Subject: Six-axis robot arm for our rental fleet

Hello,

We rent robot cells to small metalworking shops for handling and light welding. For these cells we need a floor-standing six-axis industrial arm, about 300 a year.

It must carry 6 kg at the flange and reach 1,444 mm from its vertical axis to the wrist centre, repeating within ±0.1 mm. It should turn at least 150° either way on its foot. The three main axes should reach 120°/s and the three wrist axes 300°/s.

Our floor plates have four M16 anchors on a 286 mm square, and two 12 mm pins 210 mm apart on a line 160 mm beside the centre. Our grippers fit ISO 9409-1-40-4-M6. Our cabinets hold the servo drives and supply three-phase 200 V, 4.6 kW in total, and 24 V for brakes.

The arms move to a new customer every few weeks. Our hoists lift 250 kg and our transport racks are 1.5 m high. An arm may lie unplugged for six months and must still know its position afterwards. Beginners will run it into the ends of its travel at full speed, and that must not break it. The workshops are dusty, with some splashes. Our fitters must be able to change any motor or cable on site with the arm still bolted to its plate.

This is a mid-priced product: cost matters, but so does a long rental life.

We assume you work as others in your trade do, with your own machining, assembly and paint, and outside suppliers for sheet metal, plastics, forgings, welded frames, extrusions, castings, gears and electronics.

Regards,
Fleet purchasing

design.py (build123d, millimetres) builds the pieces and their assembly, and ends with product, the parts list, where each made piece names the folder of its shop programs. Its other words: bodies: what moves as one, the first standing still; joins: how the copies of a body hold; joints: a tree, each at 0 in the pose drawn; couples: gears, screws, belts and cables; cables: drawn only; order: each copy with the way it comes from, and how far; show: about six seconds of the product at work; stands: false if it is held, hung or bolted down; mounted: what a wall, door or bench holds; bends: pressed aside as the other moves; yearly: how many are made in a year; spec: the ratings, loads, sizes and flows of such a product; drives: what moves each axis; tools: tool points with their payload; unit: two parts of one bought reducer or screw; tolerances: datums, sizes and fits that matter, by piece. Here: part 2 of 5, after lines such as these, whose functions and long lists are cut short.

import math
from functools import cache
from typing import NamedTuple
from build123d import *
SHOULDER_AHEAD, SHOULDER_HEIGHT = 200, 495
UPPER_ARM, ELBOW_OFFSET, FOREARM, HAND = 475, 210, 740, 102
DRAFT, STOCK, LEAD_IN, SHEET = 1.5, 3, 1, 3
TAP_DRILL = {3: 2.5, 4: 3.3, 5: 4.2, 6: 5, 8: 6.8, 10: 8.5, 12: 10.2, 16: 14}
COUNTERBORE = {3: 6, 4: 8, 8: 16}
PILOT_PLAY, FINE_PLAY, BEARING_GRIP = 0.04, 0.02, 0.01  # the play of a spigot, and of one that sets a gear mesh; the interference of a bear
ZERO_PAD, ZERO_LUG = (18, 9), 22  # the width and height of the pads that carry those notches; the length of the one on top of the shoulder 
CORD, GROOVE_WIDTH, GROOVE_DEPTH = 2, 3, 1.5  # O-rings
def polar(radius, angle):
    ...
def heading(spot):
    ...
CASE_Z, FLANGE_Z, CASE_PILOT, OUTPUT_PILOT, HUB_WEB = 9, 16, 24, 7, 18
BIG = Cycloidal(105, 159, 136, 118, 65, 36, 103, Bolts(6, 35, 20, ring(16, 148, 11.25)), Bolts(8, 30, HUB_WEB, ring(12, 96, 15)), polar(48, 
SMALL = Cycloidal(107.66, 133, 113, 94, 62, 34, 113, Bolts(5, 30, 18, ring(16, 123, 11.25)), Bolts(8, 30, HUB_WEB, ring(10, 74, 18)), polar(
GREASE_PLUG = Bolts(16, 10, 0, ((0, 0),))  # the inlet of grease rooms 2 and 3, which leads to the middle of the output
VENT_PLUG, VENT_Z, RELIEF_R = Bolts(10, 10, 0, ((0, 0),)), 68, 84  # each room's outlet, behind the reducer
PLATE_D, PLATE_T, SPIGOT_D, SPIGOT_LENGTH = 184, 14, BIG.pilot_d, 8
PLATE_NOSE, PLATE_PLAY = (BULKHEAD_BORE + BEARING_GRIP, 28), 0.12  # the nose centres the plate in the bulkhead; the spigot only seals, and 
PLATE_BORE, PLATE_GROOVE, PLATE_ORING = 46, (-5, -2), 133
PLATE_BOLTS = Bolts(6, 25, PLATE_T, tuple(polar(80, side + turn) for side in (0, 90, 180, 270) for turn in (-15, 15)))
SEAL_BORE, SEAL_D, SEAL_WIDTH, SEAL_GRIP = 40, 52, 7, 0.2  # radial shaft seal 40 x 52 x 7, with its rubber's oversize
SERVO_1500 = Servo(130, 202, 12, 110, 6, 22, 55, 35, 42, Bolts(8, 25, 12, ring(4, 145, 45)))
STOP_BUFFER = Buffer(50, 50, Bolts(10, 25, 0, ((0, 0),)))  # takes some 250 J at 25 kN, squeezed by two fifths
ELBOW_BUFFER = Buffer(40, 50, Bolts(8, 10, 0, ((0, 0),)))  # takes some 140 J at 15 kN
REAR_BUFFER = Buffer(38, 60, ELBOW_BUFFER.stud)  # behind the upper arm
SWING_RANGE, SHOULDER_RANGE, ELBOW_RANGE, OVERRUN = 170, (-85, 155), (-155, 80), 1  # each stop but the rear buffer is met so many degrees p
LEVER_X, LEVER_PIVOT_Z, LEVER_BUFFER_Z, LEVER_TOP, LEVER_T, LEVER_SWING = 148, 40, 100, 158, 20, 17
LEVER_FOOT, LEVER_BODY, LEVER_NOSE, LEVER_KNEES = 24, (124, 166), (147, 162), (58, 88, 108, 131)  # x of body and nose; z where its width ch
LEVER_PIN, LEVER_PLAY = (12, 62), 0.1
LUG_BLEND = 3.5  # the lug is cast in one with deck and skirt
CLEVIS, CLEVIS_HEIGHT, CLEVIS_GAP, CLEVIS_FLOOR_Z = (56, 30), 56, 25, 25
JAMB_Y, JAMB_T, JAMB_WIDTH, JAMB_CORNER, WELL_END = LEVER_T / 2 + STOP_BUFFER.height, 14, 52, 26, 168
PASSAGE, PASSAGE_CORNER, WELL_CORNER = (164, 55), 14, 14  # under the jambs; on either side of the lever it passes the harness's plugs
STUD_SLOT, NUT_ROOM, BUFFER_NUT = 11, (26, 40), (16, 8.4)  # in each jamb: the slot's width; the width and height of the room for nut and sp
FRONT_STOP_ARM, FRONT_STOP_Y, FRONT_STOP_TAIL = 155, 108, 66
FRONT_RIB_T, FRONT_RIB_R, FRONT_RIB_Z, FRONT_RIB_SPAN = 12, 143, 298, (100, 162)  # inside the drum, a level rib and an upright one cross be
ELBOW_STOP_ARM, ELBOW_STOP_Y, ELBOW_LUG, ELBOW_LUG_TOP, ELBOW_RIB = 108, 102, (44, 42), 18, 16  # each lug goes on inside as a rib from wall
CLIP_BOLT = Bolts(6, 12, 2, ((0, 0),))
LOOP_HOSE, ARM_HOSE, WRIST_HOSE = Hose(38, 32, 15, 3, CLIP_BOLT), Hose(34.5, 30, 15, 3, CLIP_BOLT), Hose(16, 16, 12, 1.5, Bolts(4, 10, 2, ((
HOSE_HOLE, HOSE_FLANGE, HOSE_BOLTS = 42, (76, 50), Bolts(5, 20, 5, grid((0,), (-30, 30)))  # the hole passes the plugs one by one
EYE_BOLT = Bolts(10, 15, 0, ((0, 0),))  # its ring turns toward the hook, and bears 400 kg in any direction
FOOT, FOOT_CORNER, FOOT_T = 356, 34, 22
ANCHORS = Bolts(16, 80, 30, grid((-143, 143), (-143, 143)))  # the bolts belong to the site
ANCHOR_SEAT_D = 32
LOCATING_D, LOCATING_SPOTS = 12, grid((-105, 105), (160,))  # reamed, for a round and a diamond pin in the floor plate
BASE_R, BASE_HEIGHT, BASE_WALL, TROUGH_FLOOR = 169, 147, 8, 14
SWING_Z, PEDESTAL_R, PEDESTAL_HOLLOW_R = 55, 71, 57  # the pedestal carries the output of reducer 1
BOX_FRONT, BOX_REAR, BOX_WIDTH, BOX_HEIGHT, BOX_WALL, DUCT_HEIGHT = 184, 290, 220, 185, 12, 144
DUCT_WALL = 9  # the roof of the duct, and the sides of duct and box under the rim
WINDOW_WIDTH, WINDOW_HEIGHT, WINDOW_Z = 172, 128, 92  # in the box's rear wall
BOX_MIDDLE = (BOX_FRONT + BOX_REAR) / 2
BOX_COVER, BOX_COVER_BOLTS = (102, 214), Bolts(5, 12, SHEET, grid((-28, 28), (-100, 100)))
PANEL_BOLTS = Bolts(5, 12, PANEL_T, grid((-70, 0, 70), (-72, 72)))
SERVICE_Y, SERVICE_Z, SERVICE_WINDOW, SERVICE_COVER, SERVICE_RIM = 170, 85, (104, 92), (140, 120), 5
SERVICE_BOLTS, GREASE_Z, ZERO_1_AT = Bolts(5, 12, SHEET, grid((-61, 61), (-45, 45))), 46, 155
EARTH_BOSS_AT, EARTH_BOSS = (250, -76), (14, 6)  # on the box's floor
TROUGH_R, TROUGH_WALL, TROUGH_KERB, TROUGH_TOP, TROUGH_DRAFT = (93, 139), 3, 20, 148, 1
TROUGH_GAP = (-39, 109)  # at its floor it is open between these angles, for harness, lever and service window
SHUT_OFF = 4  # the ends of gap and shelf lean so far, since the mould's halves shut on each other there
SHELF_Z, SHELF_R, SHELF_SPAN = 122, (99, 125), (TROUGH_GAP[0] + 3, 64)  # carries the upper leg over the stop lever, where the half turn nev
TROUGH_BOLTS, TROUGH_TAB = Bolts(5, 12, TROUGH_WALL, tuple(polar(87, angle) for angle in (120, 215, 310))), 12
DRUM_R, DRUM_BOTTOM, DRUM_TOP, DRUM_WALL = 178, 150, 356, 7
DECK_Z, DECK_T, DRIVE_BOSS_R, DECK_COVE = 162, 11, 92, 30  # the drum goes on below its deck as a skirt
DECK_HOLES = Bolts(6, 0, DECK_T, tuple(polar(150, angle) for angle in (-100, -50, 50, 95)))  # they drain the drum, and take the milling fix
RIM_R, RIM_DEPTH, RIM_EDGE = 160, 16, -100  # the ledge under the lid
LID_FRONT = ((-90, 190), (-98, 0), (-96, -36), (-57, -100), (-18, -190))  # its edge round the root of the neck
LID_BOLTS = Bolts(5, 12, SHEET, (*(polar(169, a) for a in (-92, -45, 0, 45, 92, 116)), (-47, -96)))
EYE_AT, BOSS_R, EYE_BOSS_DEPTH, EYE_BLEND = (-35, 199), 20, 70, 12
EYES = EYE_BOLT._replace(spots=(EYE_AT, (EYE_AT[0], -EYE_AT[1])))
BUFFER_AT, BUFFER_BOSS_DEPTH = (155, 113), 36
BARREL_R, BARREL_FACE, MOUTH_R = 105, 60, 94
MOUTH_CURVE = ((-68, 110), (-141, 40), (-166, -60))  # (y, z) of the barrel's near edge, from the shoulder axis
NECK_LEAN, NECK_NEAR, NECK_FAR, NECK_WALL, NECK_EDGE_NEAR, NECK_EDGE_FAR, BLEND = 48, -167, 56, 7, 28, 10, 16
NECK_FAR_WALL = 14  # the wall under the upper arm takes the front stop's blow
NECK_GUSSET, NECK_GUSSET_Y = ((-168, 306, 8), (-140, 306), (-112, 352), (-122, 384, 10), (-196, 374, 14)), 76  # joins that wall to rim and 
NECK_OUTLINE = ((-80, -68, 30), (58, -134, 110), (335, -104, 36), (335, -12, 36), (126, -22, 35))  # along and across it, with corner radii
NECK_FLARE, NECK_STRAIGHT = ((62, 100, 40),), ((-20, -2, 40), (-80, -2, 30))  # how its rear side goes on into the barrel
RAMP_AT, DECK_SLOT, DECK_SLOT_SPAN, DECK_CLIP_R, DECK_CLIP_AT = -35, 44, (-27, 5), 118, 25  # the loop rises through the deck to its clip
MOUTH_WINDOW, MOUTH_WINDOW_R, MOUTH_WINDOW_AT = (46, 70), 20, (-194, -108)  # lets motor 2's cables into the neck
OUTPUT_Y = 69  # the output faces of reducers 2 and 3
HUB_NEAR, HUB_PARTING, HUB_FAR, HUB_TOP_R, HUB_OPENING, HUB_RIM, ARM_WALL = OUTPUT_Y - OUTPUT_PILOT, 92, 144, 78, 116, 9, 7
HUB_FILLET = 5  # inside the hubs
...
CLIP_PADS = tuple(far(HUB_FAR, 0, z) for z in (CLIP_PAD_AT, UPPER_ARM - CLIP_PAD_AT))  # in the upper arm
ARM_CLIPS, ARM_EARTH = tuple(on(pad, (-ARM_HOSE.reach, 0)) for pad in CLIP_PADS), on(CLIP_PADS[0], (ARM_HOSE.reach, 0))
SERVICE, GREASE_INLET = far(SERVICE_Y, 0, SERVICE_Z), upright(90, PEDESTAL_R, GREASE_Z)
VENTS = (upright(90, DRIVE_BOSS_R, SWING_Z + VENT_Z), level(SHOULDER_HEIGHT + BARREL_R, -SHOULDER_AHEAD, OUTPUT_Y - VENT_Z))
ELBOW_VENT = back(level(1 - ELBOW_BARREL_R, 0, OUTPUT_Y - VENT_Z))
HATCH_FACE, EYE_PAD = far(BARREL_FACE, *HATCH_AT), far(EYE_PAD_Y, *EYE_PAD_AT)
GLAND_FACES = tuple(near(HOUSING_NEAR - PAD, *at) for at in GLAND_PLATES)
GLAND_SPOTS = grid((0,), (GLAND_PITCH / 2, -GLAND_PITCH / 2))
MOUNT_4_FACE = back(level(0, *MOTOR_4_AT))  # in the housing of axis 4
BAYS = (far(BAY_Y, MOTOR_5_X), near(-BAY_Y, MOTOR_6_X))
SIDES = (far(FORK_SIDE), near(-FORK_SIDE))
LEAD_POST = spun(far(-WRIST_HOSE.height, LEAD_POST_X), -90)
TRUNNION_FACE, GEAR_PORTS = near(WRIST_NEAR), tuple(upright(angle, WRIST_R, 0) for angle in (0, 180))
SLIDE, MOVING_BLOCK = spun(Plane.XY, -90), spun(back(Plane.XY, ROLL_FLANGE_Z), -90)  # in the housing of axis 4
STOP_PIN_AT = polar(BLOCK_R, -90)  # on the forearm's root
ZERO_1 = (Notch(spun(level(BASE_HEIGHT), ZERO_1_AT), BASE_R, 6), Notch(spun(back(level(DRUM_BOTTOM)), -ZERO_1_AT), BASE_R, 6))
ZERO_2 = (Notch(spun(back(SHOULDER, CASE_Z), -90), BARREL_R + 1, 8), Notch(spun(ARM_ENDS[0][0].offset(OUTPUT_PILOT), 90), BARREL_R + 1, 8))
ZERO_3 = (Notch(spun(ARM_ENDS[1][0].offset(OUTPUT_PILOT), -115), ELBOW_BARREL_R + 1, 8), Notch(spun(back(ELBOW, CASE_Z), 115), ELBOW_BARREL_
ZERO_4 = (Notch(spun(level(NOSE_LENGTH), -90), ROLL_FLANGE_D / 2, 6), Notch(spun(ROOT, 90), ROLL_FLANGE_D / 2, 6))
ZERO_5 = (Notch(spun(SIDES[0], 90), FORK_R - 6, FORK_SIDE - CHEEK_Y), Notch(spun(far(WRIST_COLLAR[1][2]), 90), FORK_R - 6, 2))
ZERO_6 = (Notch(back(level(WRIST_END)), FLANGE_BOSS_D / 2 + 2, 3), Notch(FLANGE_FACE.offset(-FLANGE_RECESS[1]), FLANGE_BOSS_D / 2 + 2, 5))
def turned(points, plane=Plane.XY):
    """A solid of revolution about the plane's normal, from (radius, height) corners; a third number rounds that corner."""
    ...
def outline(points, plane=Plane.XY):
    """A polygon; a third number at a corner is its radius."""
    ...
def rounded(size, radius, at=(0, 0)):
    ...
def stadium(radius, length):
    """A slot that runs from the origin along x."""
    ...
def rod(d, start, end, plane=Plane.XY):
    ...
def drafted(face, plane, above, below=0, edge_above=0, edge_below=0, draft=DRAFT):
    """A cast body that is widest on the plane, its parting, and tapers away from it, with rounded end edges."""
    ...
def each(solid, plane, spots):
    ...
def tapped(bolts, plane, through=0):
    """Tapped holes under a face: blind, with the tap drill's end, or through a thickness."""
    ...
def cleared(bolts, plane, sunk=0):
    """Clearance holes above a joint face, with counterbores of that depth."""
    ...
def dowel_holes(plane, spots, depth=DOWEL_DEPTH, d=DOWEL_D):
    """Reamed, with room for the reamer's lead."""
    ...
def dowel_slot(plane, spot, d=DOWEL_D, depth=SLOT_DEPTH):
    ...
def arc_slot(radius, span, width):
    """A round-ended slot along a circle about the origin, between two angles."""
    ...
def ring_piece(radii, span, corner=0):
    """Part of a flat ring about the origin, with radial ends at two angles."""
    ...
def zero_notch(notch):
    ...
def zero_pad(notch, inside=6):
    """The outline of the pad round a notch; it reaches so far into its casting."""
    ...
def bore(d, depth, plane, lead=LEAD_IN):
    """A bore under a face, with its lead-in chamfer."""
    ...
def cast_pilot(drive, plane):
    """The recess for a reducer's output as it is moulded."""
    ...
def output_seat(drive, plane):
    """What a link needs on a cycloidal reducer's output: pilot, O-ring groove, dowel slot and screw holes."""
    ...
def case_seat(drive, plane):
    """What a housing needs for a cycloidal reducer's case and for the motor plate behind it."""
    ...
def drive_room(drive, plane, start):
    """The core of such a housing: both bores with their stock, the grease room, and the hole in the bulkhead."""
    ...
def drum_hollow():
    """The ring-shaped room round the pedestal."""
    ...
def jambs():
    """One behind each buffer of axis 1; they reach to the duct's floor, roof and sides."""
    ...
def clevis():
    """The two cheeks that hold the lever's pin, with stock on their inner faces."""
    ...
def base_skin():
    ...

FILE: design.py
@cache
def base_room():
    """The inside of the connector box and of its duct, its rear window, the lever's well and the passage into the drum; the service window; the hollow under the pedestal."""
    length, width, web = BOX_REAR - BOX_FRONT - 2 * BOX_WALL, BOX_WIDTH - 2 * DUCT_WALL - 4, SWING_Z - HUB_WEB - STOCK
    trough, roof, (boss_d, boss) = level(TROUGH_FLOOR), DUCT_HEIGHT - DUCT_WALL - TROUGH_FLOOR, EARTH_BOSS
    with BuildPart() as room:
        extrude(trough * rounded((length, BOX_WIDTH - 2 * BOX_WALL - 10), 10, (BOX_MIDDLE, 0)), BOX_HEIGHT + STOCK - TROUGH_FLOOR)
        extrude(trough * rounded((length, width), 10, (BOX_MIDDLE, 0)), BOX_HEIGHT - RIM_DEPTH - TROUGH_FLOOR)
        extrude(trough * rounded((BOX_MIDDLE - LEVER_X, width), 10, ((BOX_MIDDLE + LEVER_X) / 2, 0)), roof)
        add([rod(2 * BASE_R, 0, BOX_HEIGHT), *jambs()], mode=Mode.SUBTRACT)
        extrude(trough * rounded((JAMB_WIDTH + 2 * WELL_CORNER, 2 * JAMB_Y), WELL_CORNER, (WELL_END - JAMB_WIDTH / 2 - WELL_CORNER, 0)), BASE_HEIGHT + STOCK - TROUGH_FLOOR)
        extrude(trough * rounded((JAMB_WIDTH, 2 * JAMB_Y), 1, (WELL_END, 0)), roof)
        extrude(Plane.YZ.offset(LEVER_X) * rounded(PASSAGE, PASSAGE_CORNER, (0, TROUGH_FLOOR + PASSAGE[1] / 2)), JAMB_WIDTH / 2 + 2, both=True)
        for seat in JAMB_SEATS:
            extrude(seat * stadium(STUD_SLOT / 2, JAMB_WIDTH / 2), -JAMB_T)
            extrude(seat.offset(-JAMB_T) * rounded((JAMB_WIDTH, NUT_ROOM[1]), 12, ((JAMB_WIDTH - NUT_ROOM[0]) / 2, 0)), -NUT_ROOM[0])
        add([*clevis(), rod(boss_d, -boss, STOCK, EARTH_SEAT)], mode=Mode.SUBTRACT)
        extrude(PANEL.offset(-2 * BOX_WALL) * rounded((WINDOW_WIDTH, WINDOW_HEIGHT), 10), 2 * BOX_WALL + 10)
        add(drafted(rounded(SERVICE_WINDOW, 10), SERVICE.offset(-30), 30 + 2 * STOCK, draft=0) - drum_hollow())
        add(turned(((0, -STOCK), (PEDESTAL_HOLLOW_R - STOCK, -STOCK), (PEDESTAL_HOLLOW_R - STOCK, web, 3), (0, web))))
    return room.part


def make_base():
    way = TAP_DRILL[VENT_PLUG.d]
    with BuildPart() as base:
        add(base_skin())
        add(base_room(), mode=Mode.SUBTRACT)
        for face in (back(Plane.XY), PANEL, BOX_TOP):
            split(bisect_by=face, keep=Keep.BOTTOM)
        add(rod(2 * DRUM_R + 4, BASE_HEIGHT, BOX_HEIGHT), mode=Mode.SUBTRACT)
        extrude(level(BASE_HEIGHT) * rounded((SERVICE_COVER[0] + 4 * SERVICE_RIM, 40), 1, (0, SERVICE_Y - 10)), STOCK, mode=Mode.SUBTRACT)
        extrude(SERVICE * rounded((SERVICE_COVER[0] + 4 * SERVICE_RIM, SERVICE_COVER[1] + 2 * SERVICE_RIM + 2), 1, (0, -SERVICE_RIM)), 2 * STOCK, mode=Mode.SUBTRACT)
        add(rod(2 * PEDESTAL_R + 10, OUTPUT_PILOT, 20, SWING), mode=Mode.SUBTRACT)
        add(rod(2 * PEDESTAL_HOLLOW_R, 0, SWING_Z - HUB_WEB), mode=Mode.SUBTRACT)
        add([*output_seat(BIG, SWING), zero_notch(ZERO_1[0])], mode=Mode.SUBTRACT)
        add(cleared(ANCHORS, Plane.XY) + each(rod(ANCHOR_SEAT_D + 4, 0, STOCK), level(ANCHORS.grip), ANCHORS.spots), mode=Mode.SUBTRACT)
        add(each(rod(LOCATING_D, 0, FOOT_T), Plane.XY, LOCATING_SPOTS), mode=Mode.SUBTRACT)
        add([rod(TAP_DRILL[GREASE_PLUG.d], GREASE_Z - SWING_Z - 5, 0, SWING), rod(way, -PEDESTAL_R, 0, GREASE_INLET),
             rod(VENT_PLUG.d, -VENT_PLUG.thread_depth, 2, GREASE_INLET)], mode=Mode.SUBTRACT)
        extrude(CLEVIS_FLOOR * rounded((CLEVIS_GAP, CLEVIS[1] + 4), 1), CLEVIS_HEIGHT, mode=Mode.SUBTRACT)
        add([rod(LEVER_PIN[0], -CLEVIS[0], 0, PIVOT), rod(EARTH_BOSS[0] + 2, 0, STOCK, EARTH_SEAT)], mode=Mode.SUBTRACT)
        add(tapped(BOX_COVER_BOLTS, BOX_TOP) + tapped(PANEL_BOLTS, PANEL, through=BOX_WALL + 1) + tapped(EARTH_BOLT, EARTH_SEAT), mode=Mode.SUBTRACT)
        add(tapped(CLIP_BOLT, BASE_CLIP, through=TROUGH_FLOOR) + tapped(TROUGH_BOLTS, level(TROUGH_FLOOR), through=TROUGH_FLOOR), mode=Mode.SUBTRACT)
        add(tapped(SERVICE_BOLTS, SERVICE), mode=Mode.SUBTRACT)
    return base.part


def lid_outline(radius=DRUM_R, inset=0):
    """The drum's circle, cut back round the root of the neck."""
    with BuildSketch() as sketch:
        Circle(radius)
        add(outline((*((x + inset, y) for x, y in LID_FRONT), (200, -190), (200, 190))), mode=Mode.INTERSECT)
    return sketch.face()


def neck_body(end, wall=0):
    """The neck that leans from the drum to the shoulder barrel; with a wall, the room in it."""
    with BuildSketch() as side:
        add(outline(NECK_OUTLINE + end))
        if wall:
            offset(amount=-wall)
    return drafted(side.face(), NECK, -NECK_NEAR - wall, NECK_FAR - (wall and NECK_FAR_WALL), NECK_EDGE_NEAR - wall, NECK_EDGE_FAR - wall)


def boss(at, depth, reach, angle):
    """A round lug on the drum's rim, reaching in to the wall; it is cut level with the rim afterwards."""
    with BuildPart() as lug:
        with BuildSketch(level(DRUM_TOP + 30, *at)):
            add(stadium(BOSS_R, reach), rotation=angle)
        extrude(amount=-depth - 30)
        fillet(lug.faces().sort_by(Axis.Z)[0].edges(), min(depth / 4, BOSS_R - 4))
    return lug.part


def mouth_cut():
    """Takes the barrel's near end back in a curve, to free motor 2's plugs."""
    top, middle, low = MOUTH_CURVE
    with BuildPart() as cut:
        with BuildSketch(Plane.YZ.shift_origin((0, 0, SHOULDER_HEIGHT)).offset(-SHOULDER_AHEAD)):
            with BuildLine():
                ThreePointArc(top, middle, low)
                Polyline(low, (low[0] - 4, -150), (-220, -150), (-220, top[1]), top)
            make_face()
        extrude(amount=BARREL_R + 5, both=True)
    return cut.part


def under_deck():
    """The room inside the skirt, less the lug of axis 1's stop; each flank of the lug lies flat on the lever's nose where it meets it."""
    angle, skirt = math.radians(180 - SWING_RANGE - OVERRUN), DRUM_R - DRUM_WALL
    corners = [(-r, r * math.tan(angle) - LEVER_T / 2 / math.cos(angle), 2) for r in (LEVER_NOSE[0], DRUM_R)]
    with BuildPart() as room:
        with BuildSketch(level(DRUM_BOTTOM)) as plan:
            Circle(skirt)
            add(outline((*corners, *((x, -y, r) for x, y, r in reversed(corners)))), mode=Mode.SUBTRACT)
            fillet(plan.vertices().filter_by_position(Axis.X, -skirt, 2 - skirt), LUG_BLEND + 0.5)
        extrude(amount=DECK_Z - DRUM_BOTTOM)
        fillet(room.faces().sort_by(Axis.Z)[-1].edges(), LUG_BLEND)
    return room.part


def front_ribs():
    """They spread the front buffer's blow into deck, rim and neck."""
    deck, rim = DECK_Z + DECK_T, DRUM_TOP - RIM_DEPTH
    first, last = FRONT_RIB_SPAN
    flat = outline((polar(DRUM_R, first), polar(DRUM_R + 30, (first + last) / 2), polar(DRUM_R, last), (*polar(FRONT_RIB_R, last), 6), (*polar(FRONT_RIB_R, last - 30), 90)))
    standing = outline(((DRUM_R, deck), (DRUM_R, rim), (FRONT_RIB_R, rim), (FRONT_RIB_R, FRONT_RIB_Z - 30, 60), (DRUM_R - 3 * DRUM_WALL, deck)))
    angle = math.degrees(math.acos(FRONT_STOP_Y / DRUM_R)) + 90
    across = Plane((0, 0, 0), x_dir=(*polar(1, angle), 0), z_dir=(*polar(1, angle - 90), 0))
    return [drafted(face, plane.offset(-FRONT_RIB_T / 2), FRONT_RIB_T, draft=0) for face, plane in ((flat, level(FRONT_RIB_Z)), (standing, across))]


def front_stop_boss():
    """A wedge behind the front buffer, in the corner between neck and drum."""
    r, side = STOP_BUFFER.d / 2, Plane(FRONT_STOP.origin, x_dir=-FRONT_STOP.z_dir, z_dir=(0, -1, 0))
    return drafted(outline(((0, r, 2), (0, -r, 2), (FRONT_STOP_TAIL, r - FRONT_STOP_TAIL / 3))), side.offset(-r - 1), FRONT_STOP_Y + r - NECK_FAR + NECK_WALL, draft=0)


@cache
def turret_skin():
    axis, slope = near(0, -SHOULDER_AHEAD, SHOULDER_HEIGHT), math.tan(math.radians(DRAFT))
    seat, end, rim = SWING_Z + BIG.seat_z - STOCK, BARREL_FACE + STOCK, level(DRUM_TOP + STOCK)
    with BuildPart() as turret:
        add(rod(2 * DRUM_R, DRUM_BOTTOM, 2 * DRUM_TOP))
        eye_bosses = [(boss(spot, EYE_BOSS_DEPTH, 36, angle), EYE_BLEND) for spot, angle in zip(EYES.spots, (-90, 90))]
        for lug, blend in ((neck_body(NECK_STRAIGHT), BLEND), (boss(BUFFER_AT, BUFFER_BOSS_DEPTH, 32, 216), 5), *eye_bosses):
            add(lug)
            fillet(turret.edges(Select.NEW), blend)
        split(bisect_by=rim, keep=Keep.BOTTOM)
        add(neck_body(NECK_FLARE).split(rim))
        add(turned(((0, -end), (BARREL_R - end * slope, -end), (BARREL_R, 0), (BARREL_R - 180 * slope * 0.7, 180), (0, 180)), axis))
        add(mouth_cut(), mode=Mode.SUBTRACT)
        add(under_deck(), mode=Mode.SUBTRACT)
        add(turned(((0, seat), (DRIVE_BOSS_R, seat), (DRIVE_BOSS_R, DECK_Z, DECK_COVE), (DRIVE_BOSS_R + DECK_COVE + 1, DECK_Z), (DRIVE_BOSS_R + DECK_COVE + 1, DECK_Z + 1),
                    (0, DECK_Z + 1))))
        add(drafted(rounded((HOSE_FLANGE[1] + 6, HOSE_FLANGE[0] + 6), HOSE_FLANGE[1] / 2), OUTLET.offset(-50), 50 + STOCK, draft=2))
        add([front_stop_boss(), drafted(outline(NECK_GUSSET), near(NECK_FAR - 4), 1, NECK_GUSSET_Y - NECK_FAR + 4, draft=10),
             drafted(zero_pad(ZERO_2[0]), ZERO_2[0].face.offset(4 - ZERO_LUG), ZERO_LUG + STOCK - 4, 4, edge_below=2)])
    return turret.part


@cache
def turret_room():
    """The inside of drum and neck, and the rough bores of both drives."""
    deck, inner, floor = DECK_Z + DECK_T, DRUM_R - DRUM_WALL, BIG.plate_z + STOCK
    with BuildPart() as room:
        add(neck_body(NECK_FLARE, NECK_WALL))
        add(rod(2 * BARREL_R - 4, -200, 300, SHOULDER), mode=Mode.SUBTRACT)
        add(turned(((0, deck), (inner, deck, 6), (inner, DRUM_TOP - RIM_DEPTH, 6), (0, DRUM_TOP - RIM_DEPTH))))
        extrude(RIM.offset(-2 * RIM_DEPTH) * lid_outline(RIM_R, 3), 2 * RIM_DEPTH + STOCK)
        add(each(rod(20, -RIM_DEPTH, STOCK), RIM, LID_BOLTS.spots[-1:]) + front_ribs(), mode=Mode.SUBTRACT)
        extrude(level(deck) * arc_slot(DECK_CLIP_R, DECK_SLOT_SPAN, DECK_SLOT), -DECK_T - DECK_COVE)
        extrude(level(deck) * arc_slot(DECK_CLIP_R - DECK_SLOT / 3, DECK_SLOT_SPAN, DECK_SLOT), SWING_Z + floor - deck)
        add(turned(((0, SWING_Z + floor), (PLATE_D / 2 + 1, SWING_Z + floor), (PLATE_D / 2 + 2, deck), (0, deck))))
        add(drive_room(BIG, SWING, BIG.seat_z - 10))
        extrude(level(SHOULDER_HEIGHT - BARREL_R - 12) * rounded(MOUTH_WINDOW, MOUTH_WINDOW_R, MOUTH_WINDOW_AT), 40)
        add(turned(((0, floor), (MOUTH_R, floor, 3), (MOUTH_R, 250), (0, 250)), SHOULDER))
        add([drive_room(BIG, SHOULDER, CASE_Z - STOCK), rod(HOSE_HOLE, -60, STOCK, OUTLET)])
    return room.part


def make_turret():
    seat = SWING_Z + BIG.seat_z
    with BuildPart() as turret:
        add(turret_skin())
        add(turret_room(), mode=Mode.SUBTRACT)
        split(bisect_by=level(seat), keep=Keep.TOP)
        extrude(RIM * outline(((RIM_EDGE, -240), (220, -240), (220, 240), (RIM_EDGE, 240))), STOCK, mode=Mode.SUBTRACT)
        for drive in (SWING, SHOULDER):
            add(rod(PLATE_D + 2, BIG.plate_z, BIG.plate_z + 10, drive), mode=Mode.SUBTRACT)
            add(case_seat(BIG, drive), mode=Mode.SUBTRACT)
        add([rod(2 * (BARREL_R + ZERO_PAD[1] + 2), CASE_Z - STOCK, CASE_Z, SHOULDER), rod(HOSE_FLANGE[0] + 20, 0, STOCK, OUTLET)], mode=Mode.SUBTRACT)
        add(tapped(LID_BOLTS, RIM) + tapped(EYES, RIM) + tapped(REAR_BUFFER.stud, on(RIM, BUFFER_AT)) + tapped(STOP_BUFFER.stud, FRONT_STOP), mode=Mode.SUBTRACT)
        add(tapped(HOSE_BOLTS, OUTLET) + tapped(CLIP_BOLT, DECK_CLIP, through=DECK_T) + cleared(DECK_HOLES, level(DECK_Z)), mode=Mode.SUBTRACT)
        add([rod(VENT_PLUG.d, RELIEF_R - BARREL_R - 4, 1, vent) for vent in VENTS], mode=Mode.SUBTRACT)
        add([zero_notch(ZERO_1[1]), zero_notch(ZERO_2[0])], mode=Mode.SUBTRACT)
    return turret.part


def hub(radius):
    """A hub of the upper arm: widest at the parting, domed toward the far side."""
    foot, top = (radius - 1, HUB_NEAR - STOCK), (HUB_TOP_R - 1, HUB_FAR + STOCK)
    with BuildPart() as solid:
        with BuildSketch(Plane.XZ):
            with BuildLine():
                Polyline(top, (0, top[1]), (0, foot[1]), foot, (radius, HUB_PARTING))
                Spline((radius, HUB_PARTING), top, tangents=((-0.04, 1), (-1, 1.1)))
            make_face()
        revolve(axis=Axis.Z)
    return solid.part


def hub_room(drive, radius):
    """The core of a hub: it leaves the web on the reducer's output, an even wall under the dome, and the rim for the cover."""
    web, floor, rim, inner = OUTPUT_Y + HUB_WEB + STOCK, HUB_NEAR + ARM_WALL + 1, HUB_FAR - HUB_RIM, radius - ARM_WALL
    pad, mouth, brow = drive.output_d / 2 + 6, HUB_OPENING / 2, (HUB_TOP_R + 1, rim)
    with BuildPart() as room:
        with BuildSketch(Plane.XZ) as section:
            with BuildLine():
                Polyline(brow, (mouth, rim), (mouth, HUB_FAR + STOCK), (0, HUB_FAR + STOCK), (0, web), (pad - 4, web), (pad, floor), (inner, floor), (inner, HUB_PARTING))
                TangentArc((inner, HUB_PARTING), brow, tangent=(-0.04, 1))
            make_face()
            fillet([section.vertices().sort_by_distance((*corner, 0))[0] for corner in ((pad, floor), (inner, floor), brow)], HUB_FILLET)
        revolve(axis=Axis.Z)
    return room.part


def shank(wall=0):
    """The bar between the hubs, or the room in it."""
    half, lean = SHANK_WIDTH / 2, 1.2
    skin = outline(((half - 0.4, SHANK_NEAR, SHANK_EDGE), (half, HUB_PARTING), (half - lean, SHANK_FAR, SHANK_EDGE), (lean - half, SHANK_FAR, SHANK_EDGE),
                    (-half, HUB_PARTING), (0.4 - half, SHANK_NEAR, SHANK_EDGE)))
    room = rounded((SHANK_WIDTH - 2 * wall - lean, SHANK_FAR - SHANK_NEAR - 2 * wall), 6, (0, (SHANK_NEAR + SHANK_FAR) / 2))
    with BuildPart() as bar:
        extrude(level(30) * (room if wall else skin), UPPER_ARM - 60)
    return bar.part


@cache
def upper_arm_skin():
    with BuildPart() as arm:
        add(shank())
        for plane, drive, radius in ARM_ENDS:
            add(back(plane, OUTPUT_Y).location * hub(radius))
            fillet(arm.edges(Select.NEW), 8)
            add(cast_pilot(drive, plane), mode=Mode.SUBTRACT)
        for notch in (ZERO_2[1], ZERO_3[0]):
            add(drafted(zero_pad(notch), notch.face.offset(HUB_NEAR - HUB_PARTING), HUB_PARTING - HUB_NEAR + STOCK))
        for pad in CLIP_PADS:
            add(drafted(rounded(CLIP_PAD, 10), pad.offset(SHANK_FAR - HUB_FAR), HUB_FAR - SHANK_FAR + STOCK, draft=3))
    return arm.part


@cache
def upper_arm_room():
    with BuildPart() as room:
        add(shank(ARM_WALL) - [rod(HUB_OPENING + 8, 0, OUTPUT_Y + HUB_WEB + STOCK, back(plane, OUTPUT_Y)) for plane, _, _ in ARM_ENDS])
        for plane, drive, radius in ARM_ENDS:
            add(back(plane, OUTPUT_Y).location * hub_room(drive, radius))
    return room.part


def make_upper_arm():
    with BuildPart() as arm:
        add(upper_arm_skin())
        add(upper_arm_room(), mode=Mode.SUBTRACT)
        for face in (far(HUB_FAR), near(HUB_NEAR)):
            split(bisect_by=face, keep=Keep.BOTTOM)
        for plane, drive, radius in ARM_ENDS:
            add(output_seat(drive, plane) + tapped(GREASE_PLUG, plane, through=HUB_WEB + STOCK), mode=Mode.SUBTRACT)
            add(tapped(HUB_COVER_BOLTS, back(plane, OUTPUT_Y - HUB_FAR), through=HUB_RIM + 1), mode=Mode.SUBTRACT)
        for bolt, seat in (*((CLIP_BOLT, clip) for clip in ARM_CLIPS), (EARTH_BOLT, ARM_EARTH)):
            add(tapped(bolt, seat, through=HUB_FAR - SHANK_FAR + ARM_WALL), mode=Mode.SUBTRACT)
        add([zero_notch(ZERO_2[1]), zero_notch(ZERO_3[0])], mode=Mode.SUBTRACT)
    return arm.part


def housing_bodies(wall=0):
    """The box round axis 4 and the web down to the barrel, both as far as the parting, and the far wall behind them; with a wall, the room in box and web."""
    (bevel_x, bevel_z), bevel_end = HOUSING_BEVEL
    front, brow = (HOUSING_FRONT + FRONT_WALL, ROOM_BROW) if wall else HOUSING_BROW
    rear, low, foot = HOUSING_REAR - wall, HOUSING_BOTTOM + wall, (WEB_FOOT[0] + wall, WEB_FOOT[1] + wall / 2, 16)
    top = ((rear, bevel_end - wall / 2, 34 - wall), (bevel_x - wall / 2, bevel_z - wall, 44 - wall), (HOUSING_CROWN[0], HOUSING_CROWN[1] - wall, 60),
           (HOUSING_CREST[0] + 5 * wall, HOUSING_CREST[1] - wall, 40), (front, brow, 12 - wall / 2))
    knee = ((front + 3, WEB_KNEE[1]), (front + 3, ROOM_KNEE, 6)) if wall else (WEB_KNEE,)
    box = outline(((rear, low, 16 - wall), *top, (front, low, 12 - wall / 2)))
    web = outline((*knee, foot, (WEB_REAR - 8 - wall, 20, 16), (WEB_REAR - wall, WEB_KNEE[1])))
    parting, far_side = near(HOUSING_PARTING), HOUSING_FAR - HOUSING_PARTING - wall
    bodies = [drafted(face, parting, HOUSING_PARTING - y - wall, far_side if wall else 0, HOUSING_EDGE - wall * 0.8)
              for face, y in ((box, HOUSING_NEAR), (web, WEB_NEAR))]
    if not wall:
        whole = outline((*top, (front, WEB_KNEE[1], 12), (*WEB_KNEE, 20), foot, (ELBOW_BARREL_R - 8, -30, 16), (rear, 60, 100)))
        bodies.append(drafted(whole, parting, HOUSING_PARTING - RIB_NEAR, far_side, 0, 5))
    return bodies


def lug_plane(seat, y):
    """Under an elbow buffer's lug: x runs back from the buffer's seat, and z along y."""
    return Plane((seat.origin.X, y, seat.origin.Z), x_dir=-seat.z_dir, z_dir=(0, 1, 0))

def elbow_lug(seat):
    """A wedge on the far wall, with stock on the buffer's seat."""
    (length, width), foot, top = ELBOW_LUG, HOUSING_FAR - 1, ELBOW_STOP_Y + ELBOW_BUFFER.d / 2 + 1
    with BuildPart() as lug:
        loft([lug_plane(seat, y) * rounded((end + STOCK - lean, width + 3 - 2 * lean), 4, ((end - STOCK + lean) / 2, 0))
              for y, end, lean in ((foot, length, 0), (top, ELBOW_LUG_TOP, 1.5))], ruled=True)
    return lug.part


@cache
def elbow_housing_skin():
    plate_y, parting = OUTPUT_Y - SMALL.plate_z - STOCK, near(HOUSING_PARTING)
    box, web, far_wall = housing_bodies()
    with BuildPart() as housing:
        add(box)
        for body in (web, turned(((0, plate_y), (ELBOW_BARREL_R - 2.2, plate_y), (ELBOW_BARREL_R, HOUSING_PARTING), (0, HOUSING_PARTING)), far(0))):
            add(body)
            fillet(housing.edges(Select.NEW).filter_by_position(Axis.Y, HOUSING_NEAR, HOUSING_PARTING - 1), HOUSING_EDGE)
        add([far_wall, turned(((0, HOUSING_PARTING), (ELBOW_BARREL_R, HOUSING_PARTING), (ELBOW_BARREL_R - 0.6, BARREL_FACE + STOCK), (0, BARREL_FACE + STOCK)), far(0))])
        add(drafted(stadium(EYE_PAD_R, 2 * EYE_PAD_R), spun(far(HOUSING_FAR - 4, *EYE_PAD_AT), 180), 4 + EYE_PAD_Y - HOUSING_FAR + STOCK, draft=3))
        fillet(housing.edges(Select.NEW), EYE_PAD_BLEND)
        add(drafted(rounded((120, 300), 2, (HOUSING_FRONT - STOCK - 62, ELBOW_OFFSET)), parting, 110, 30, draft=-1.2), mode=Mode.SUBTRACT)
        for at in GLAND_PLATES:
            add(drafted(rounded((GLAND_PLATE[0] + 2, GLAND_PLATE[1] + 2), GLAND_PLATE[0] / 2, at), near(HOUSING_NEAR + 4), 4 + PAD + STOCK, draft=3))
        add(drafted(rounded([side + 2 * HATCH_RIM for side in HATCH], 22), far(HOUSING_FAR - 4, *HATCH_AT), 4 + PAD + STOCK, draft=3))
        add(drafted(rounded(CROWN_PAD, 4, CROWN_PAD_AT), parting, HOUSING_PARTING - HOUSING_NEAR - HOUSING_EDGE, HOUSING_FAR - HOUSING_PARTING - 5))
        add(drafted(zero_pad(ZERO_3[1]), ZERO_3[1].face.offset(HOUSING_PARTING - BARREL_FACE), BARREL_FACE - HOUSING_PARTING + STOCK))
        add([elbow_lug(seat) for seat in ELBOW_STOPS])
    return housing.part


@cache
def elbow_housing_room():
    with BuildPart() as room:
        add(housing_bodies(HOUSING_WALL))
        add(rod(2 * ELBOW_BARREL_R - 6, -20, 150, ELBOW), mode=Mode.SUBTRACT)
        for seat in ELBOW_STOPS:
            extrude(lug_plane(seat, HOUSING_NEAR) * rounded((ELBOW_LUG[0] + STOCK, ELBOW_RIB), 6, ((ELBOW_LUG[0] - STOCK) / 2, 0)), HOUSING_FAR - HOUSING_NEAR,
                    mode=Mode.SUBTRACT)
        add(rod(FRONT_OPENING, -FRONT_WALL - 10, 10, HOUSING_FACE))
        extrude(HATCH_FACE.offset(-20) * rounded(HATCH, 14), 20 + STOCK)
        add(drive_room(SMALL, ELBOW, CASE_Z - STOCK))
    return room.part


def make_elbow_housing():
    wall = PAD + HOUSING_WALL + 1
    with BuildPart() as housing:
        add(elbow_housing_skin())
        add(elbow_housing_room(), mode=Mode.SUBTRACT)
        for face in (HOUSING_FACE, GLAND_FACES[0]):
            split(bisect_by=face, keep=Keep.BOTTOM)
        extrude(HATCH_FACE * rounded([side + 2 * HATCH_RIM + 2 for side in HATCH], 22), STOCK, mode=Mode.SUBTRACT)
        add(rod(2 * (ELBOW_BARREL_R + ZERO_PAD[1] + 2), CASE_Z - STOCK, CASE_Z, ELBOW), mode=Mode.SUBTRACT)
        add(rod(2 * ELBOW_BARREL_R + 4, SMALL.plate_z, SMALL.plate_z + 10, ELBOW), mode=Mode.SUBTRACT)
        add(case_seat(SMALL, ELBOW), mode=Mode.SUBTRACT)
        add(rod(VENT_PLUG.d, RELIEF_R - ELBOW_BARREL_R - 4, 2, ELBOW_VENT), mode=Mode.SUBTRACT)
        add(tapped(NOSE_BOLTS, HOUSING_FACE) + dowel_holes(HOUSING_FACE, NOSE_DOWELS), mode=Mode.SUBTRACT)
        add(tapped(HATCH_BOLTS, HATCH_FACE, through=wall), mode=Mode.SUBTRACT)
        add([rod(3 * EYE_PAD_R, 0, STOCK, EYE_PAD), *tapped(EYE_BOLT, EYE_PAD)], mode=Mode.SUBTRACT)
        for pad in GLAND_FACES:
            add(tapped(GLAND_BOLTS, pad, through=wall) + each(rod(GLAND_HOLE, -wall, 0), pad, GLAND_SPOTS), mode=Mode.SUBTRACT)
        for seat in ELBOW_STOPS:
            extrude(seat * rounded((ELBOW_BUFFER.d + 4, 2 * ELBOW_BUFFER.d), 1), STOCK, mode=Mode.SUBTRACT)
            add(tapped(ELBOW_BUFFER.stud, seat), mode=Mode.SUBTRACT)
        add(zero_notch(ZERO_3[1]), mode=Mode.SUBTRACT)
    return housing.part


def belt_room(stock=0):
    """The pocket round both pulleys of axis 4."""
    with BuildSketch() as sketch:
        Circle(BELT_ROOM_R - stock)
        add(stadium(BELT_ROOM_WIDTH / 2 - stock, math.hypot(*MOTOR_4_AT) + 1), rotation=heading(MOTOR_4_AT))
        fillet(sketch.vertices().filter_by_position(Axis.X, 20, BELT_ROOM_R - stock - 1), 6 + stock)
    return sketch.face()


@cache
def nose_skin():
    rear, tip = level(-STOCK), NOSE_LENGTH + STOCK
    with BuildPart() as nose:
        add(drafted(rounded(NOSE_FLANGE, 16), rear, NOSE_FLANGE_T + STOCK, edge_above=6))
        add(drafted(rounded((MOTOR_4_AT[0] + EAR[0] / 2, EAR[1]), 18, ((MOTOR_4_AT[0] + EAR[0] / 2) / 2, MOTOR_4_AT[1])), rear, EAR_T + STOCK, edge_above=8))
        add(turned(((0, -STOCK), (NOSE_ROOT_R, -STOCK), (NOSE_TIP_R, tip), (NOSE_BORE / 2 - 2, tip), (NOSE_BORE / 2 - 3.5, NOSE_FLOOR + STOCK, 3),
                    (0, NOSE_FLOOR + STOCK))))
    return nose.part


@cache
def nose_room():
    with BuildPart() as room:
        add(drafted(belt_room(STOCK - 1), level(-STOCK), BELT_ROOM_DEPTH, edge_above=3))
        add([rod(NOSE_OPENING, 0, NOSE_FLOOR), rod(ROLL_CASE_D - 2 * STOCK, ROLL_SEAT + STOCK, NOSE_FLOOR + STOCK)])
    return room.part


def slide_pocket():
    return ring_piece(POCKET_R, (-POCKET_SPAN, POCKET_SPAN), POCKET_CORNER)


def stem_slot():
    """Through the housing's floor, for the slide's stem."""
    return arc_slot(BLOCK_R, [side * (SLIDE_SPANS[1] + SLIDE_SWING) for side in (-1, 1)], BLOCK_WIDTH)


def make_axis_4_housing():
    with BuildPart() as nose:
        add(nose_skin())
        add(nose_room(), mode=Mode.SUBTRACT)
        for face in (back(Plane.XY), level(NOSE_LENGTH)):
            split(bisect_by=face, keep=Keep.BOTTOM)
        extrude(belt_room(), BELT_ROOM_DEPTH, mode=Mode.SUBTRACT)
        add(rod(NOSE_BORE, NOSE_FLOOR, NOSE_LENGTH), mode=Mode.SUBTRACT)
        add(bore(ROLL_CASE_D, NOSE_FLOOR - ROLL_SEAT, level(NOSE_FLOOR), 0.5), mode=Mode.SUBTRACT)
        add(cleared(ROLL_CASE_BOLTS, back(Plane.XY, ROLL_SEAT)), mode=Mode.SUBTRACT)
        add(cleared(NOSE_BOLTS, Plane.XY, sunk=NOSE_LENGTH), mode=Mode.SUBTRACT)
        add([dowel_slot(on(back(Plane.XY), NOSE_HOLE_AT), NOSE_SLOT_AT), *dowel_holes(back(Plane.XY), [NOSE_HOLE_AT])], mode=Mode.SUBTRACT)
        extrude(SLIDE * slide_pocket(), POCKET_DEPTH, mode=Mode.SUBTRACT)
        extrude(SLIDE.offset(NOSE_FLOOR) * stem_slot(), POCKET_DEPTH - NOSE_FLOOR - 1, mode=Mode.SUBTRACT)
        add([*tapped(MOUNT_4_BOLTS, MOUNT_4_FACE), zero_notch(ZERO_4[0])], mode=Mode.SUBTRACT)
    return nose.part


def tube(wall=0):
    """The forearm's waisted tube, or the room in it."""
    rows = [(radius - wall, x) for x, radius in TUBE]
    with BuildPart() as solid:
        with BuildSketch(Plane.XZ):
            with BuildLine():
                Spline(*rows, tangents=((0, -1), (0, -1)))
                Polyline(rows[-1], (rows[-1][0], FORK_LENGTH - 20), (0, FORK_LENGTH - 20), (0, ROOT_X + STOCK), (rows[0][0], ROOT_X + STOCK), rows[0])
            make_face()
        revolve(axis=Axis.Z)
    return Plane.YZ.location * solid.part


@cache
def forearm_skin():
    """The near half is blended, then mirrored about the parting."""
    side, draft = FORK_SIDE + STOCK, 1.2
    with BuildPart() as forearm:
        add(drafted(stadium(FORK_R + side * math.tan(math.radians(draft)), FORK_LENGTH), near(side), 2 * side, draft=draft))
        add(tube())
        fillet(forearm.edges(Select.NEW), 20)
        split(bisect_by=near(0), keep=Keep.TOP)
        mirror(about=near(0))
    return forearm.part


@cache
def forearm_room():
    """The inside of the tube, the motor bay with its windows, and the gap between the cheeks."""
    start = CROTCH_X + FORK_WALL
    with BuildPart() as room:
        add(tube(TUBE_WALL))
        split(bisect_by=ROOT.offset(-ROOT_WALL_LENGTH), keep=Keep.BOTTOM)
        add(rod(ROOT_BORE, -ROOT_WALL_LENGTH - 5, STOCK + 2, ROOT))
        extrude(Plane.YZ.offset(start) * rounded((2 * (BAY_Y - 12), 2 * (FORK_R - FORK_WALL - 1)), 12), FORK_LENGTH - start - 10)
        extrude(near(0) * rounded(BAY_WINDOW, 8, (BAY_X, 0)), FORK_SIDE + STOCK, both=True)
        for side in SIDES:
            extrude(side.offset(STOCK) * rounded(CAST_BAY, BAY_CORNER, (BAY_X, 0)), BAY_Y - FORK_SIDE)
        extrude(rounded((CROTCH_X + 80, 2 * CHEEK_Y), 14, (CROTCH_X / 2 - 40, 0)), FORK_R + 4, both=True)
        add(rod(PITCH_WAVE.case_d - 2 * STOCK, -FORK_SIDE - STOCK, FORK_SIDE + STOCK, near(0)))
        add(turned(((0, STOCK), (LEAD_POST_D / 2 - 1, STOCK), (LEAD_POST_D / 2 + 2, -BAY_Y), (0, -BAY_Y)), LEAD_POST), mode=Mode.SUBTRACT)
    return room.part


def make_forearm():
    with BuildPart() as forearm:
        add(forearm_skin())
        add(forearm_room(), mode=Mode.SUBTRACT)
        for face in (ROOT, *SIDES):
            split(bisect_by=face, keep=Keep.BOTTOM)
        add([bore(ROLL_PILOT_D, ROLL_PILOT + 1, ROOT), *tapped(ROLL_OUTPUT_BOLTS, ROOT), dowel_slot(ROOT, STOP_PIN_AT, STOP_PIN[0])], mode=Mode.SUBTRACT)
        seat = PITCH_AXIS.offset(PITCH_WAVE.flange_z)
        add([rod(PITCH_WAVE.flange_d + 2, 0, 20, seat), bore(PITCH_WAVE.case_d, 10, seat, 0.5), *tapped(PITCH_WAVE.case, seat, through=10)], mode=Mode.SUBTRACT)
        add([bore(SUPPORT_SEAT_D, FORK_SIDE + SUPPORT_Y + SUPPORT_FLOAT, SIDES[1]), rod(SUPPORT_SHOULDER_D, -20, 0, SIDES[1])], mode=Mode.SUBTRACT)
        add([zero_notch(ZERO_4[1]), zero_notch(ZERO_5[0])], mode=Mode.SUBTRACT)
        add([rod(LEAD_POST_D, 0, FORK_SIDE + WRIST_HOSE.height, LEAD_POST), *tapped(WRIST_HOSE.bolt, LEAD_POST)], mode=Mode.SUBTRACT)
        for side, bay in zip(SIDES, BAYS):
            extrude(side * rounded(BAY, BAY_CORNER, (BAY_X, 0)), BAY_Y - FORK_SIDE, mode=Mode.SUBTRACT)
            add(tapped(COVER_BOLTS, side) + tapped(MOUNT_5_BOLTS, bay), mode=Mode.SUBTRACT)
    return forearm.part


@cache
def cover_form(rows):
    """The wrist cover's skin, or the room under it."""
    with BuildPart() as form:
        loft([level(z) * stadium(radius, length) for z, radius, length in rows])
    return form.part


def make_wrist_cover():
    with BuildPart() as cover:
        add(cover_form(COVER_ROWS))
        add(cover_form(COVER_ROOM_ROWS), mode=Mode.SUBTRACT)
        split(bisect_by=Plane.XY, keep=Keep.TOP)
        add(cleared(COVER_BOLTS, Plane.XY), mode=Mode.SUBTRACT)
        with BuildSketch(level(COVER_BOLTS.grip)):
            for spot, angle in zip(COVER_BOLTS.spots, COVER_NOTCHES):
                with Locations(spot):
                    add(stadium(COUNTERBORE[COVER_BOLTS.d] / 2, 12), rotation=angle)
        extrude(amount=20, mode=Mode.SUBTRACT)
    return cover.part


@cache
def wrist_body_skin():
    with BuildPart() as wrist:
        loft([outline(((x + 0.8, 0), (x, y, r), (-x, y, r), (-x - 0.8, 0), (-x, -y, r), (x, -y, r)), level(z)) for z, x, y, r in WRIST_COLLAR], ruled=True)
        add(turned(WRIST_OUTLINE))
        add(turned(((0, WRIST_NEAR - STOCK), (WRIST_R - 1, WRIST_NEAR - STOCK), (WRIST_R, 0), (WRIST_R - 0.8, PITCH_Y + WAVE_PILOT + STOCK),
                    (0, PITCH_Y + WAVE_PILOT + STOCK)), far(0)))
    return wrist.part


@cache
def wrist_body_room():
    """The rough bores of axis 6 and of the bevel gears."""
    seat, rough = TURN_Z + TURN_WAVE.flange_z + TURN_WAVE.case.grip - STOCK, TURN_WAVE.flange_d / 2 - 2
    with BuildPart() as room:
        add(turned(((0, WRIST_END - STOCK), (rough, WRIST_END - STOCK), (rough, seat, 3), (WRIST_BORE / 2 - 0.5, seat), (WRIST_BORE / 2 - 0.5, -2, 4), (0, -2))))
        add(turned(((0, WRIST_NEAR - STOCK), (WRIST_BORE / 2 - STOCK, WRIST_NEAR - STOCK), (WRIST_BORE / 2 - STOCK, 12, 3), (0, 12)), far(0)))
    return room.part


def make_wrist_body():
    seat, output = back(TURN_AXIS, TURN_WAVE.flange_z + TURN_WAVE.case.grip), PITCH_AXIS.offset(WAVE_PILOT)
    with BuildPart() as wrist:
        add(wrist_body_skin())
        add(wrist_body_room(), mode=Mode.SUBTRACT)
        split(bisect_by=level(WRIST_END), keep=Keep.TOP)
        add([rod(TURN_WAVE.flange_d + 1, 0, 50, seat), bore(TURN_WAVE.cap_d, 7, seat, 0.5), *tapped(TURN_WAVE.case, seat)], mode=Mode.SUBTRACT)
        add([rod(WRIST_CLEARING, 0, 15, output), bore(PITCH_WAVE.output_d, WAVE_PILOT, output, 0.5), *cleared(PITCH_WAVE.output, back(PITCH_AXIS))], mode=Mode.SUBTRACT)
        add([rod(WRIST_CLEARING, 0, 15, TRUNNION_FACE), bore(WRIST_BORE, PITCH_Y - PITCH_WAVE.output.grip - WRIST_NEAR, TRUNNION_FACE, 0.5)], mode=Mode.SUBTRACT)
        add(dowel_holes(PITCH_AXIS, PITCH_WAVE.dowels, DIAMOND_SHANK, WAVE_DOWEL[0]), mode=Mode.SUBTRACT)
        add([*tapped(TRUNNION_BOLTS, TRUNNION_FACE), *(rod(GEAR_PLUG.d, WRIST_BORE / 2 - WRIST_R - 1, 1, port) for port in GEAR_PORTS)], mode=Mode.SUBTRACT)
        add([zero_notch(ZERO_5[1]), zero_notch(ZERO_6[0])], mode=Mode.SUBTRACT)
    return wrist.part


# ================================================================ turned pieces
def make_motor_plate():
    rim, spigot, gland, nose, tip = PLATE_D / 2, (SPIGOT_D - PLATE_PLAY) / 2, SPIGOT_D / 2 - GROOVE_DEPTH, PLATE_NOSE[0] / 2, -PLATE_NOSE[1]
    low, high = PLATE_GROOVE
    with BuildPart() as plate:
        add(turned(((0, tip), (nose - LEAD_IN, tip), (nose, tip + LEAD_IN), (nose, -SPIGOT_LENGTH), (spigot - LEAD_IN, -SPIGOT_LENGTH), (spigot, LEAD_IN - SPIGOT_LENGTH),
                    (spigot, low), (gland, low), (gland, high), (spigot, high), (spigot, 0), (rim, 0), (rim, PLATE_T - LEAD_IN), (rim - LEAD_IN, PLATE_T), (0, PLATE_T))))
        add(bore(SERVO_1500.pilot_d, SERVO_1500.pilot + 0.5, level(PLATE_T), 0.5), mode=Mode.SUBTRACT)
        add([bore(SEAL_D, SEAL_WIDTH, back(Plane.XY, tip)), rod(PLATE_BORE, tip, PLATE_T)], mode=Mode.SUBTRACT)
        add(cleared(PLATE_BOLTS, Plane.XY) + tapped(SERVO_1500.bolts, level(PLATE_T), through=PLATE_T), mode=Mode.SUBTRACT)
    return plate.part


def make_cable_guard():
    """Keeps the wrist's cables off the fast hollow shaft of reducer 4."""
    rim, thick, spigot = GUARD_FLANGE[0] / 2, GUARD_FLANGE[1], (ROLL_BORE - PILOT_PLAY) / 2
    inner, (flare, run) = GUARD_BORE / 2, GUARD_MOUTH
    with BuildPart() as guard:
        add(turned(((0, -GUARD_LENGTH), (GUARD_D / 2, -GUARD_LENGTH), (GUARD_D / 2, -ROLL_PILOT), (spigot - 0.5, -ROLL_PILOT), (spigot, 0.5 - ROLL_PILOT), (spigot, 0),
                    (rim, 0), (rim, thick), (0, thick))))
        add(turned(((0, -GUARD_LENGTH), (inner + flare, -GUARD_LENGTH), (inner, run - GUARD_LENGTH), (inner, thick - run), (inner + flare, thick), (0, thick))),
            mode=Mode.SUBTRACT)
        add(cleared(GUARD_BOLTS, Plane.XY), mode=Mode.SUBTRACT)
    return guard.part


def make_trunnion():
    """Carries the wrist body in the near cheek's bearing, and the bevel shaft in two of its own."""
    nose, top, (rim, thick) = WRIST_NEAR - TRUNNION_NOSE_Y, TRUNNION_BOLTS.grip, TRUNNION_FLANGE
    pilot, journal = (WRIST_BORE - PILOT_PLAY) / 2, JOURNAL_D / 2
    with BuildPart() as trunnion:
        add(turned(((0, nose), (pilot - 0.5, nose), (pilot, nose + 0.5), (pilot, 0), (journal - 0.5, 0), (journal, 0.5), (journal, top - thick), (rim / 2, top - thick),
                    (rim / 2, top), (0, top))))
        add([bore(SHAFT_BEARING[1] - BEARING_GRIP, SHAFT_BEARING[2], end, 0.5) for end in (level(top), back(Plane.XY, nose))], mode=Mode.SUBTRACT)
        add([rod(TRUNNION_BORE, nose, top), *cleared(TRUNNION_BOLTS, Plane.XY)], mode=Mode.SUBTRACT)
    return trunnion.part


def flat(d, start, end):
    """The seat of a set screw, on the +x side of a shaft."""
    return Pos(d / 2 - FLAT, -d / 2, min(start, end)) * Solid.make_box(2 * FLAT, d, abs(end - start))


def make_bevel_shaft():
    """z is the distance from the wrist centre."""
    (start, end), r, collar, shoulder = BEVEL_SHAFT, WAVE_SHAFT_D / 2, SPACER[0] / 2, MITRE_BACK + SHIM[2]
    width, depth = BEVEL_RELIEF
    with BuildPart() as shaft:
        add(turned(((0, start), (r - 0.5, start), (r, start + 0.5), (r, shoulder), (collar, shoulder), (collar, -TRUNNION_NOSE_Y), (r, -TRUNNION_NOSE_Y),
                    (r, end - 0.5), (r - 0.5, end), (0, end))))
        add(Pos(0, 0, -TRUNNION_NOSE_Y) * sleeve(2 * collar, 2 * (r - depth), width), mode=Mode.SUBTRACT)
        add([flat(WAVE_SHAFT_D, z - FLAT_LENGTH / 2, z + FLAT_LENGTH / 2) for z in (MITRE_SCREW_Z, WRIST_SCREW_Y)], mode=Mode.SUBTRACT)
    return shaft.part


def sleeve(outside, inside, length):
    with BuildPart() as piece:
        with BuildSketch():
            Circle(outside / 2)
            Circle(inside / 2, mode=Mode.SUBTRACT)
        extrude(amount=length)
    return piece.part


def make_pulley_spacer():
    return sleeve(SPACER[0], SPACER_BORE, SPACER[1])


def make_tool_flange():
    """ISO 9409-1-40-4-M6. z = 0 lies on the output of reducer 6."""
    face, rim, boss_r = -HAND - TURN_Z, FLANGE_DISC_D / 2, FLANGE_BOSS_D / 2
    step = face + FLANGE_RECESS[1]
    with BuildPart() as flange:
        add(turned(((0, face), (boss_r - 0.5, face), (boss_r, face + 0.5), (boss_r, step), (rim - LEAD_IN, step), (rim, step + LEAD_IN), (rim, WAVE_PILOT),
                    (0, WAVE_PILOT))))
        add([bore(TURN_WAVE.output_d, WAVE_PILOT, level(WAVE_PILOT), 0.5), bore(*FLANGE_RECESS, FLANGE_FACE, 0.5), rod(FLANGE_BORE, face, 0)], mode=Mode.SUBTRACT)
        add(tapped(FLANGE_HOLES, FLANGE_FACE) + dowel_holes(FLANGE_FACE, [FLANGE_PIN], FLANGE_PIN_DEPTH), mode=Mode.SUBTRACT)
        add(cleared(TURN_WAVE.output, back(Plane.XY), sunk=-face - TURN_WAVE.output.grip), mode=Mode.SUBTRACT)
        add([*dowel_holes(Plane.XY, TURN_WAVE.dowels, DIAMOND_SHANK, WAVE_DOWEL[0]), zero_notch(ZERO_6[1])], mode=Mode.SUBTRACT)
    return flange.part


# ================================================================ milled and moulded pieces
def block_outline():
    return arc_slot(BLOCK_R, (-BLOCK_SPAN, BLOCK_SPAN), BLOCK_WIDTH)


def make_stop_block():
    """Drawn about axis 4, on +x: a curved foot, and a dog with radial flanks."""
    with BuildPart() as block:
        extrude(block_outline(), BLOCK_FOOT)
        with BuildSketch(level(BLOCK_FOOT)):
            add(block_outline())
            add(outline(((0, 0), polar(2 * BLOCK_R, -DOG_ANGLE), polar(2 * BLOCK_R, DOG_ANGLE))), mode=Mode.INTERSECT)
        extrude(amount=DOG_HEIGHT)
        add(cleared(BLOCK_BOLTS, Plane.XY, sunk=BLOCK_FOOT) + dowel_holes(back(Plane.XY), [(BLOCK_R, 0)], STOP_PIN_DEPTH + 0.5, STOP_PIN[0]), mode=Mode.SUBTRACT)
    return block.part


def slide_tiers():
    """Foot, stem and nose of the stop slide: each one's outline and top."""
    inner, foot, stem = POCKET_R[0] + SLIDE_PLAY, POCKET_R[1] - SLIDE_PLAY, BLOCK_R + BLOCK_WIDTH / 2 - 2 * SLIDE_PLAY
    tiers = zip(SLIDE_SPANS, (foot, stem, stem), (POCKET_DEPTH - SLIDE_PLAY, NOSE_FLOOR, SLIDE_HEIGHT))
    return [(ring_piece((inner, outer), (-span, span)), top) for span, outer, top in tiers]


def make_stop_slide():
    """Drawn about axis 4, on +x; its sole runs on the elbow housing's face."""
    with BuildPart() as slide:
        for face, top in slide_tiers():
            extrude(level(SLIDE_PLAY) * face, top - SLIDE_PLAY)
    return slide.part


def trough_wall(z, out=0):
    """A point on the inside of the trough's wall, which leans outward, or so far outside it."""
    return TROUGH_R[1] + (z - TROUGH_FLOOR) * math.tan(math.radians(TROUGH_DRAFT)) + out, z


def shelf_top():
    """The section's upper edge, from the wall inward."""
    return trough_wall(SHELF_Z + TROUGH_R[1] - SHELF_R[1], TROUGH_WALL / 2), (SHELF_R[1], SHELF_Z), (SHELF_R[0], SHELF_Z)


def trough_sector(span, top):
    """A wedge that stands on the trough's floor between two angles, and narrows upward."""
    corners = [span[0] + (span[1] - span[0]) * k / 4 for k in range(5)]
    return drafted(outline(((0, 0), *(polar(BASE_R, angle) for angle in corners))), level(TROUGH_FLOOR), top - TROUGH_FLOOR, draft=SHUT_OFF)


def make_cable_trough():
    """Lines the base for the harness's loop, and keeps it off the castings and out of the stop's way. Drawn in its place."""
    kerb, wall, floor, crest = TROUGH_R[0], TROUGH_WALL, TROUGH_FLOOR + TROUGH_WALL, TROUGH_FLOOR + TROUGH_KERB
    lean, brim = TROUGH_KERB * math.tan(math.radians(TROUGH_DRAFT)), shelf_top()[0][1] - wall
    with BuildPart() as trough:
        add(turned(((kerb, TROUGH_FLOOR), (*trough_wall(TROUGH_FLOOR, wall), 6 + wall), trough_wall(TROUGH_TOP, wall), trough_wall(TROUGH_TOP), (*trough_wall(floor), 6),
                    (kerb + wall, floor, 2), (kerb + wall - lean, crest), (kerb + lean, crest))))
        add(trough_sector(TROUGH_GAP, brim), mode=Mode.SUBTRACT)
        add(turned((*shelf_top(), (SHELF_R[0], SHELF_Z - wall), (SHELF_R[1] + 1, SHELF_Z - wall), trough_wall(brim, wall))) & trough_sector(SHELF_SPAN, TROUGH_TOP))
        with BuildSketch(level(TROUGH_FLOOR)):
            for spot in TROUGH_BOLTS.spots:
                with Locations(spot):
                    add(stadium(TROUGH_TAB / 2, TROUGH_TAB / 2 + 1), rotation=heading(spot))
        extrude(amount=wall)
        add(cleared(TROUGH_BOLTS, level(TROUGH_FLOOR)), mode=Mode.SUBTRACT)
    return trough.part
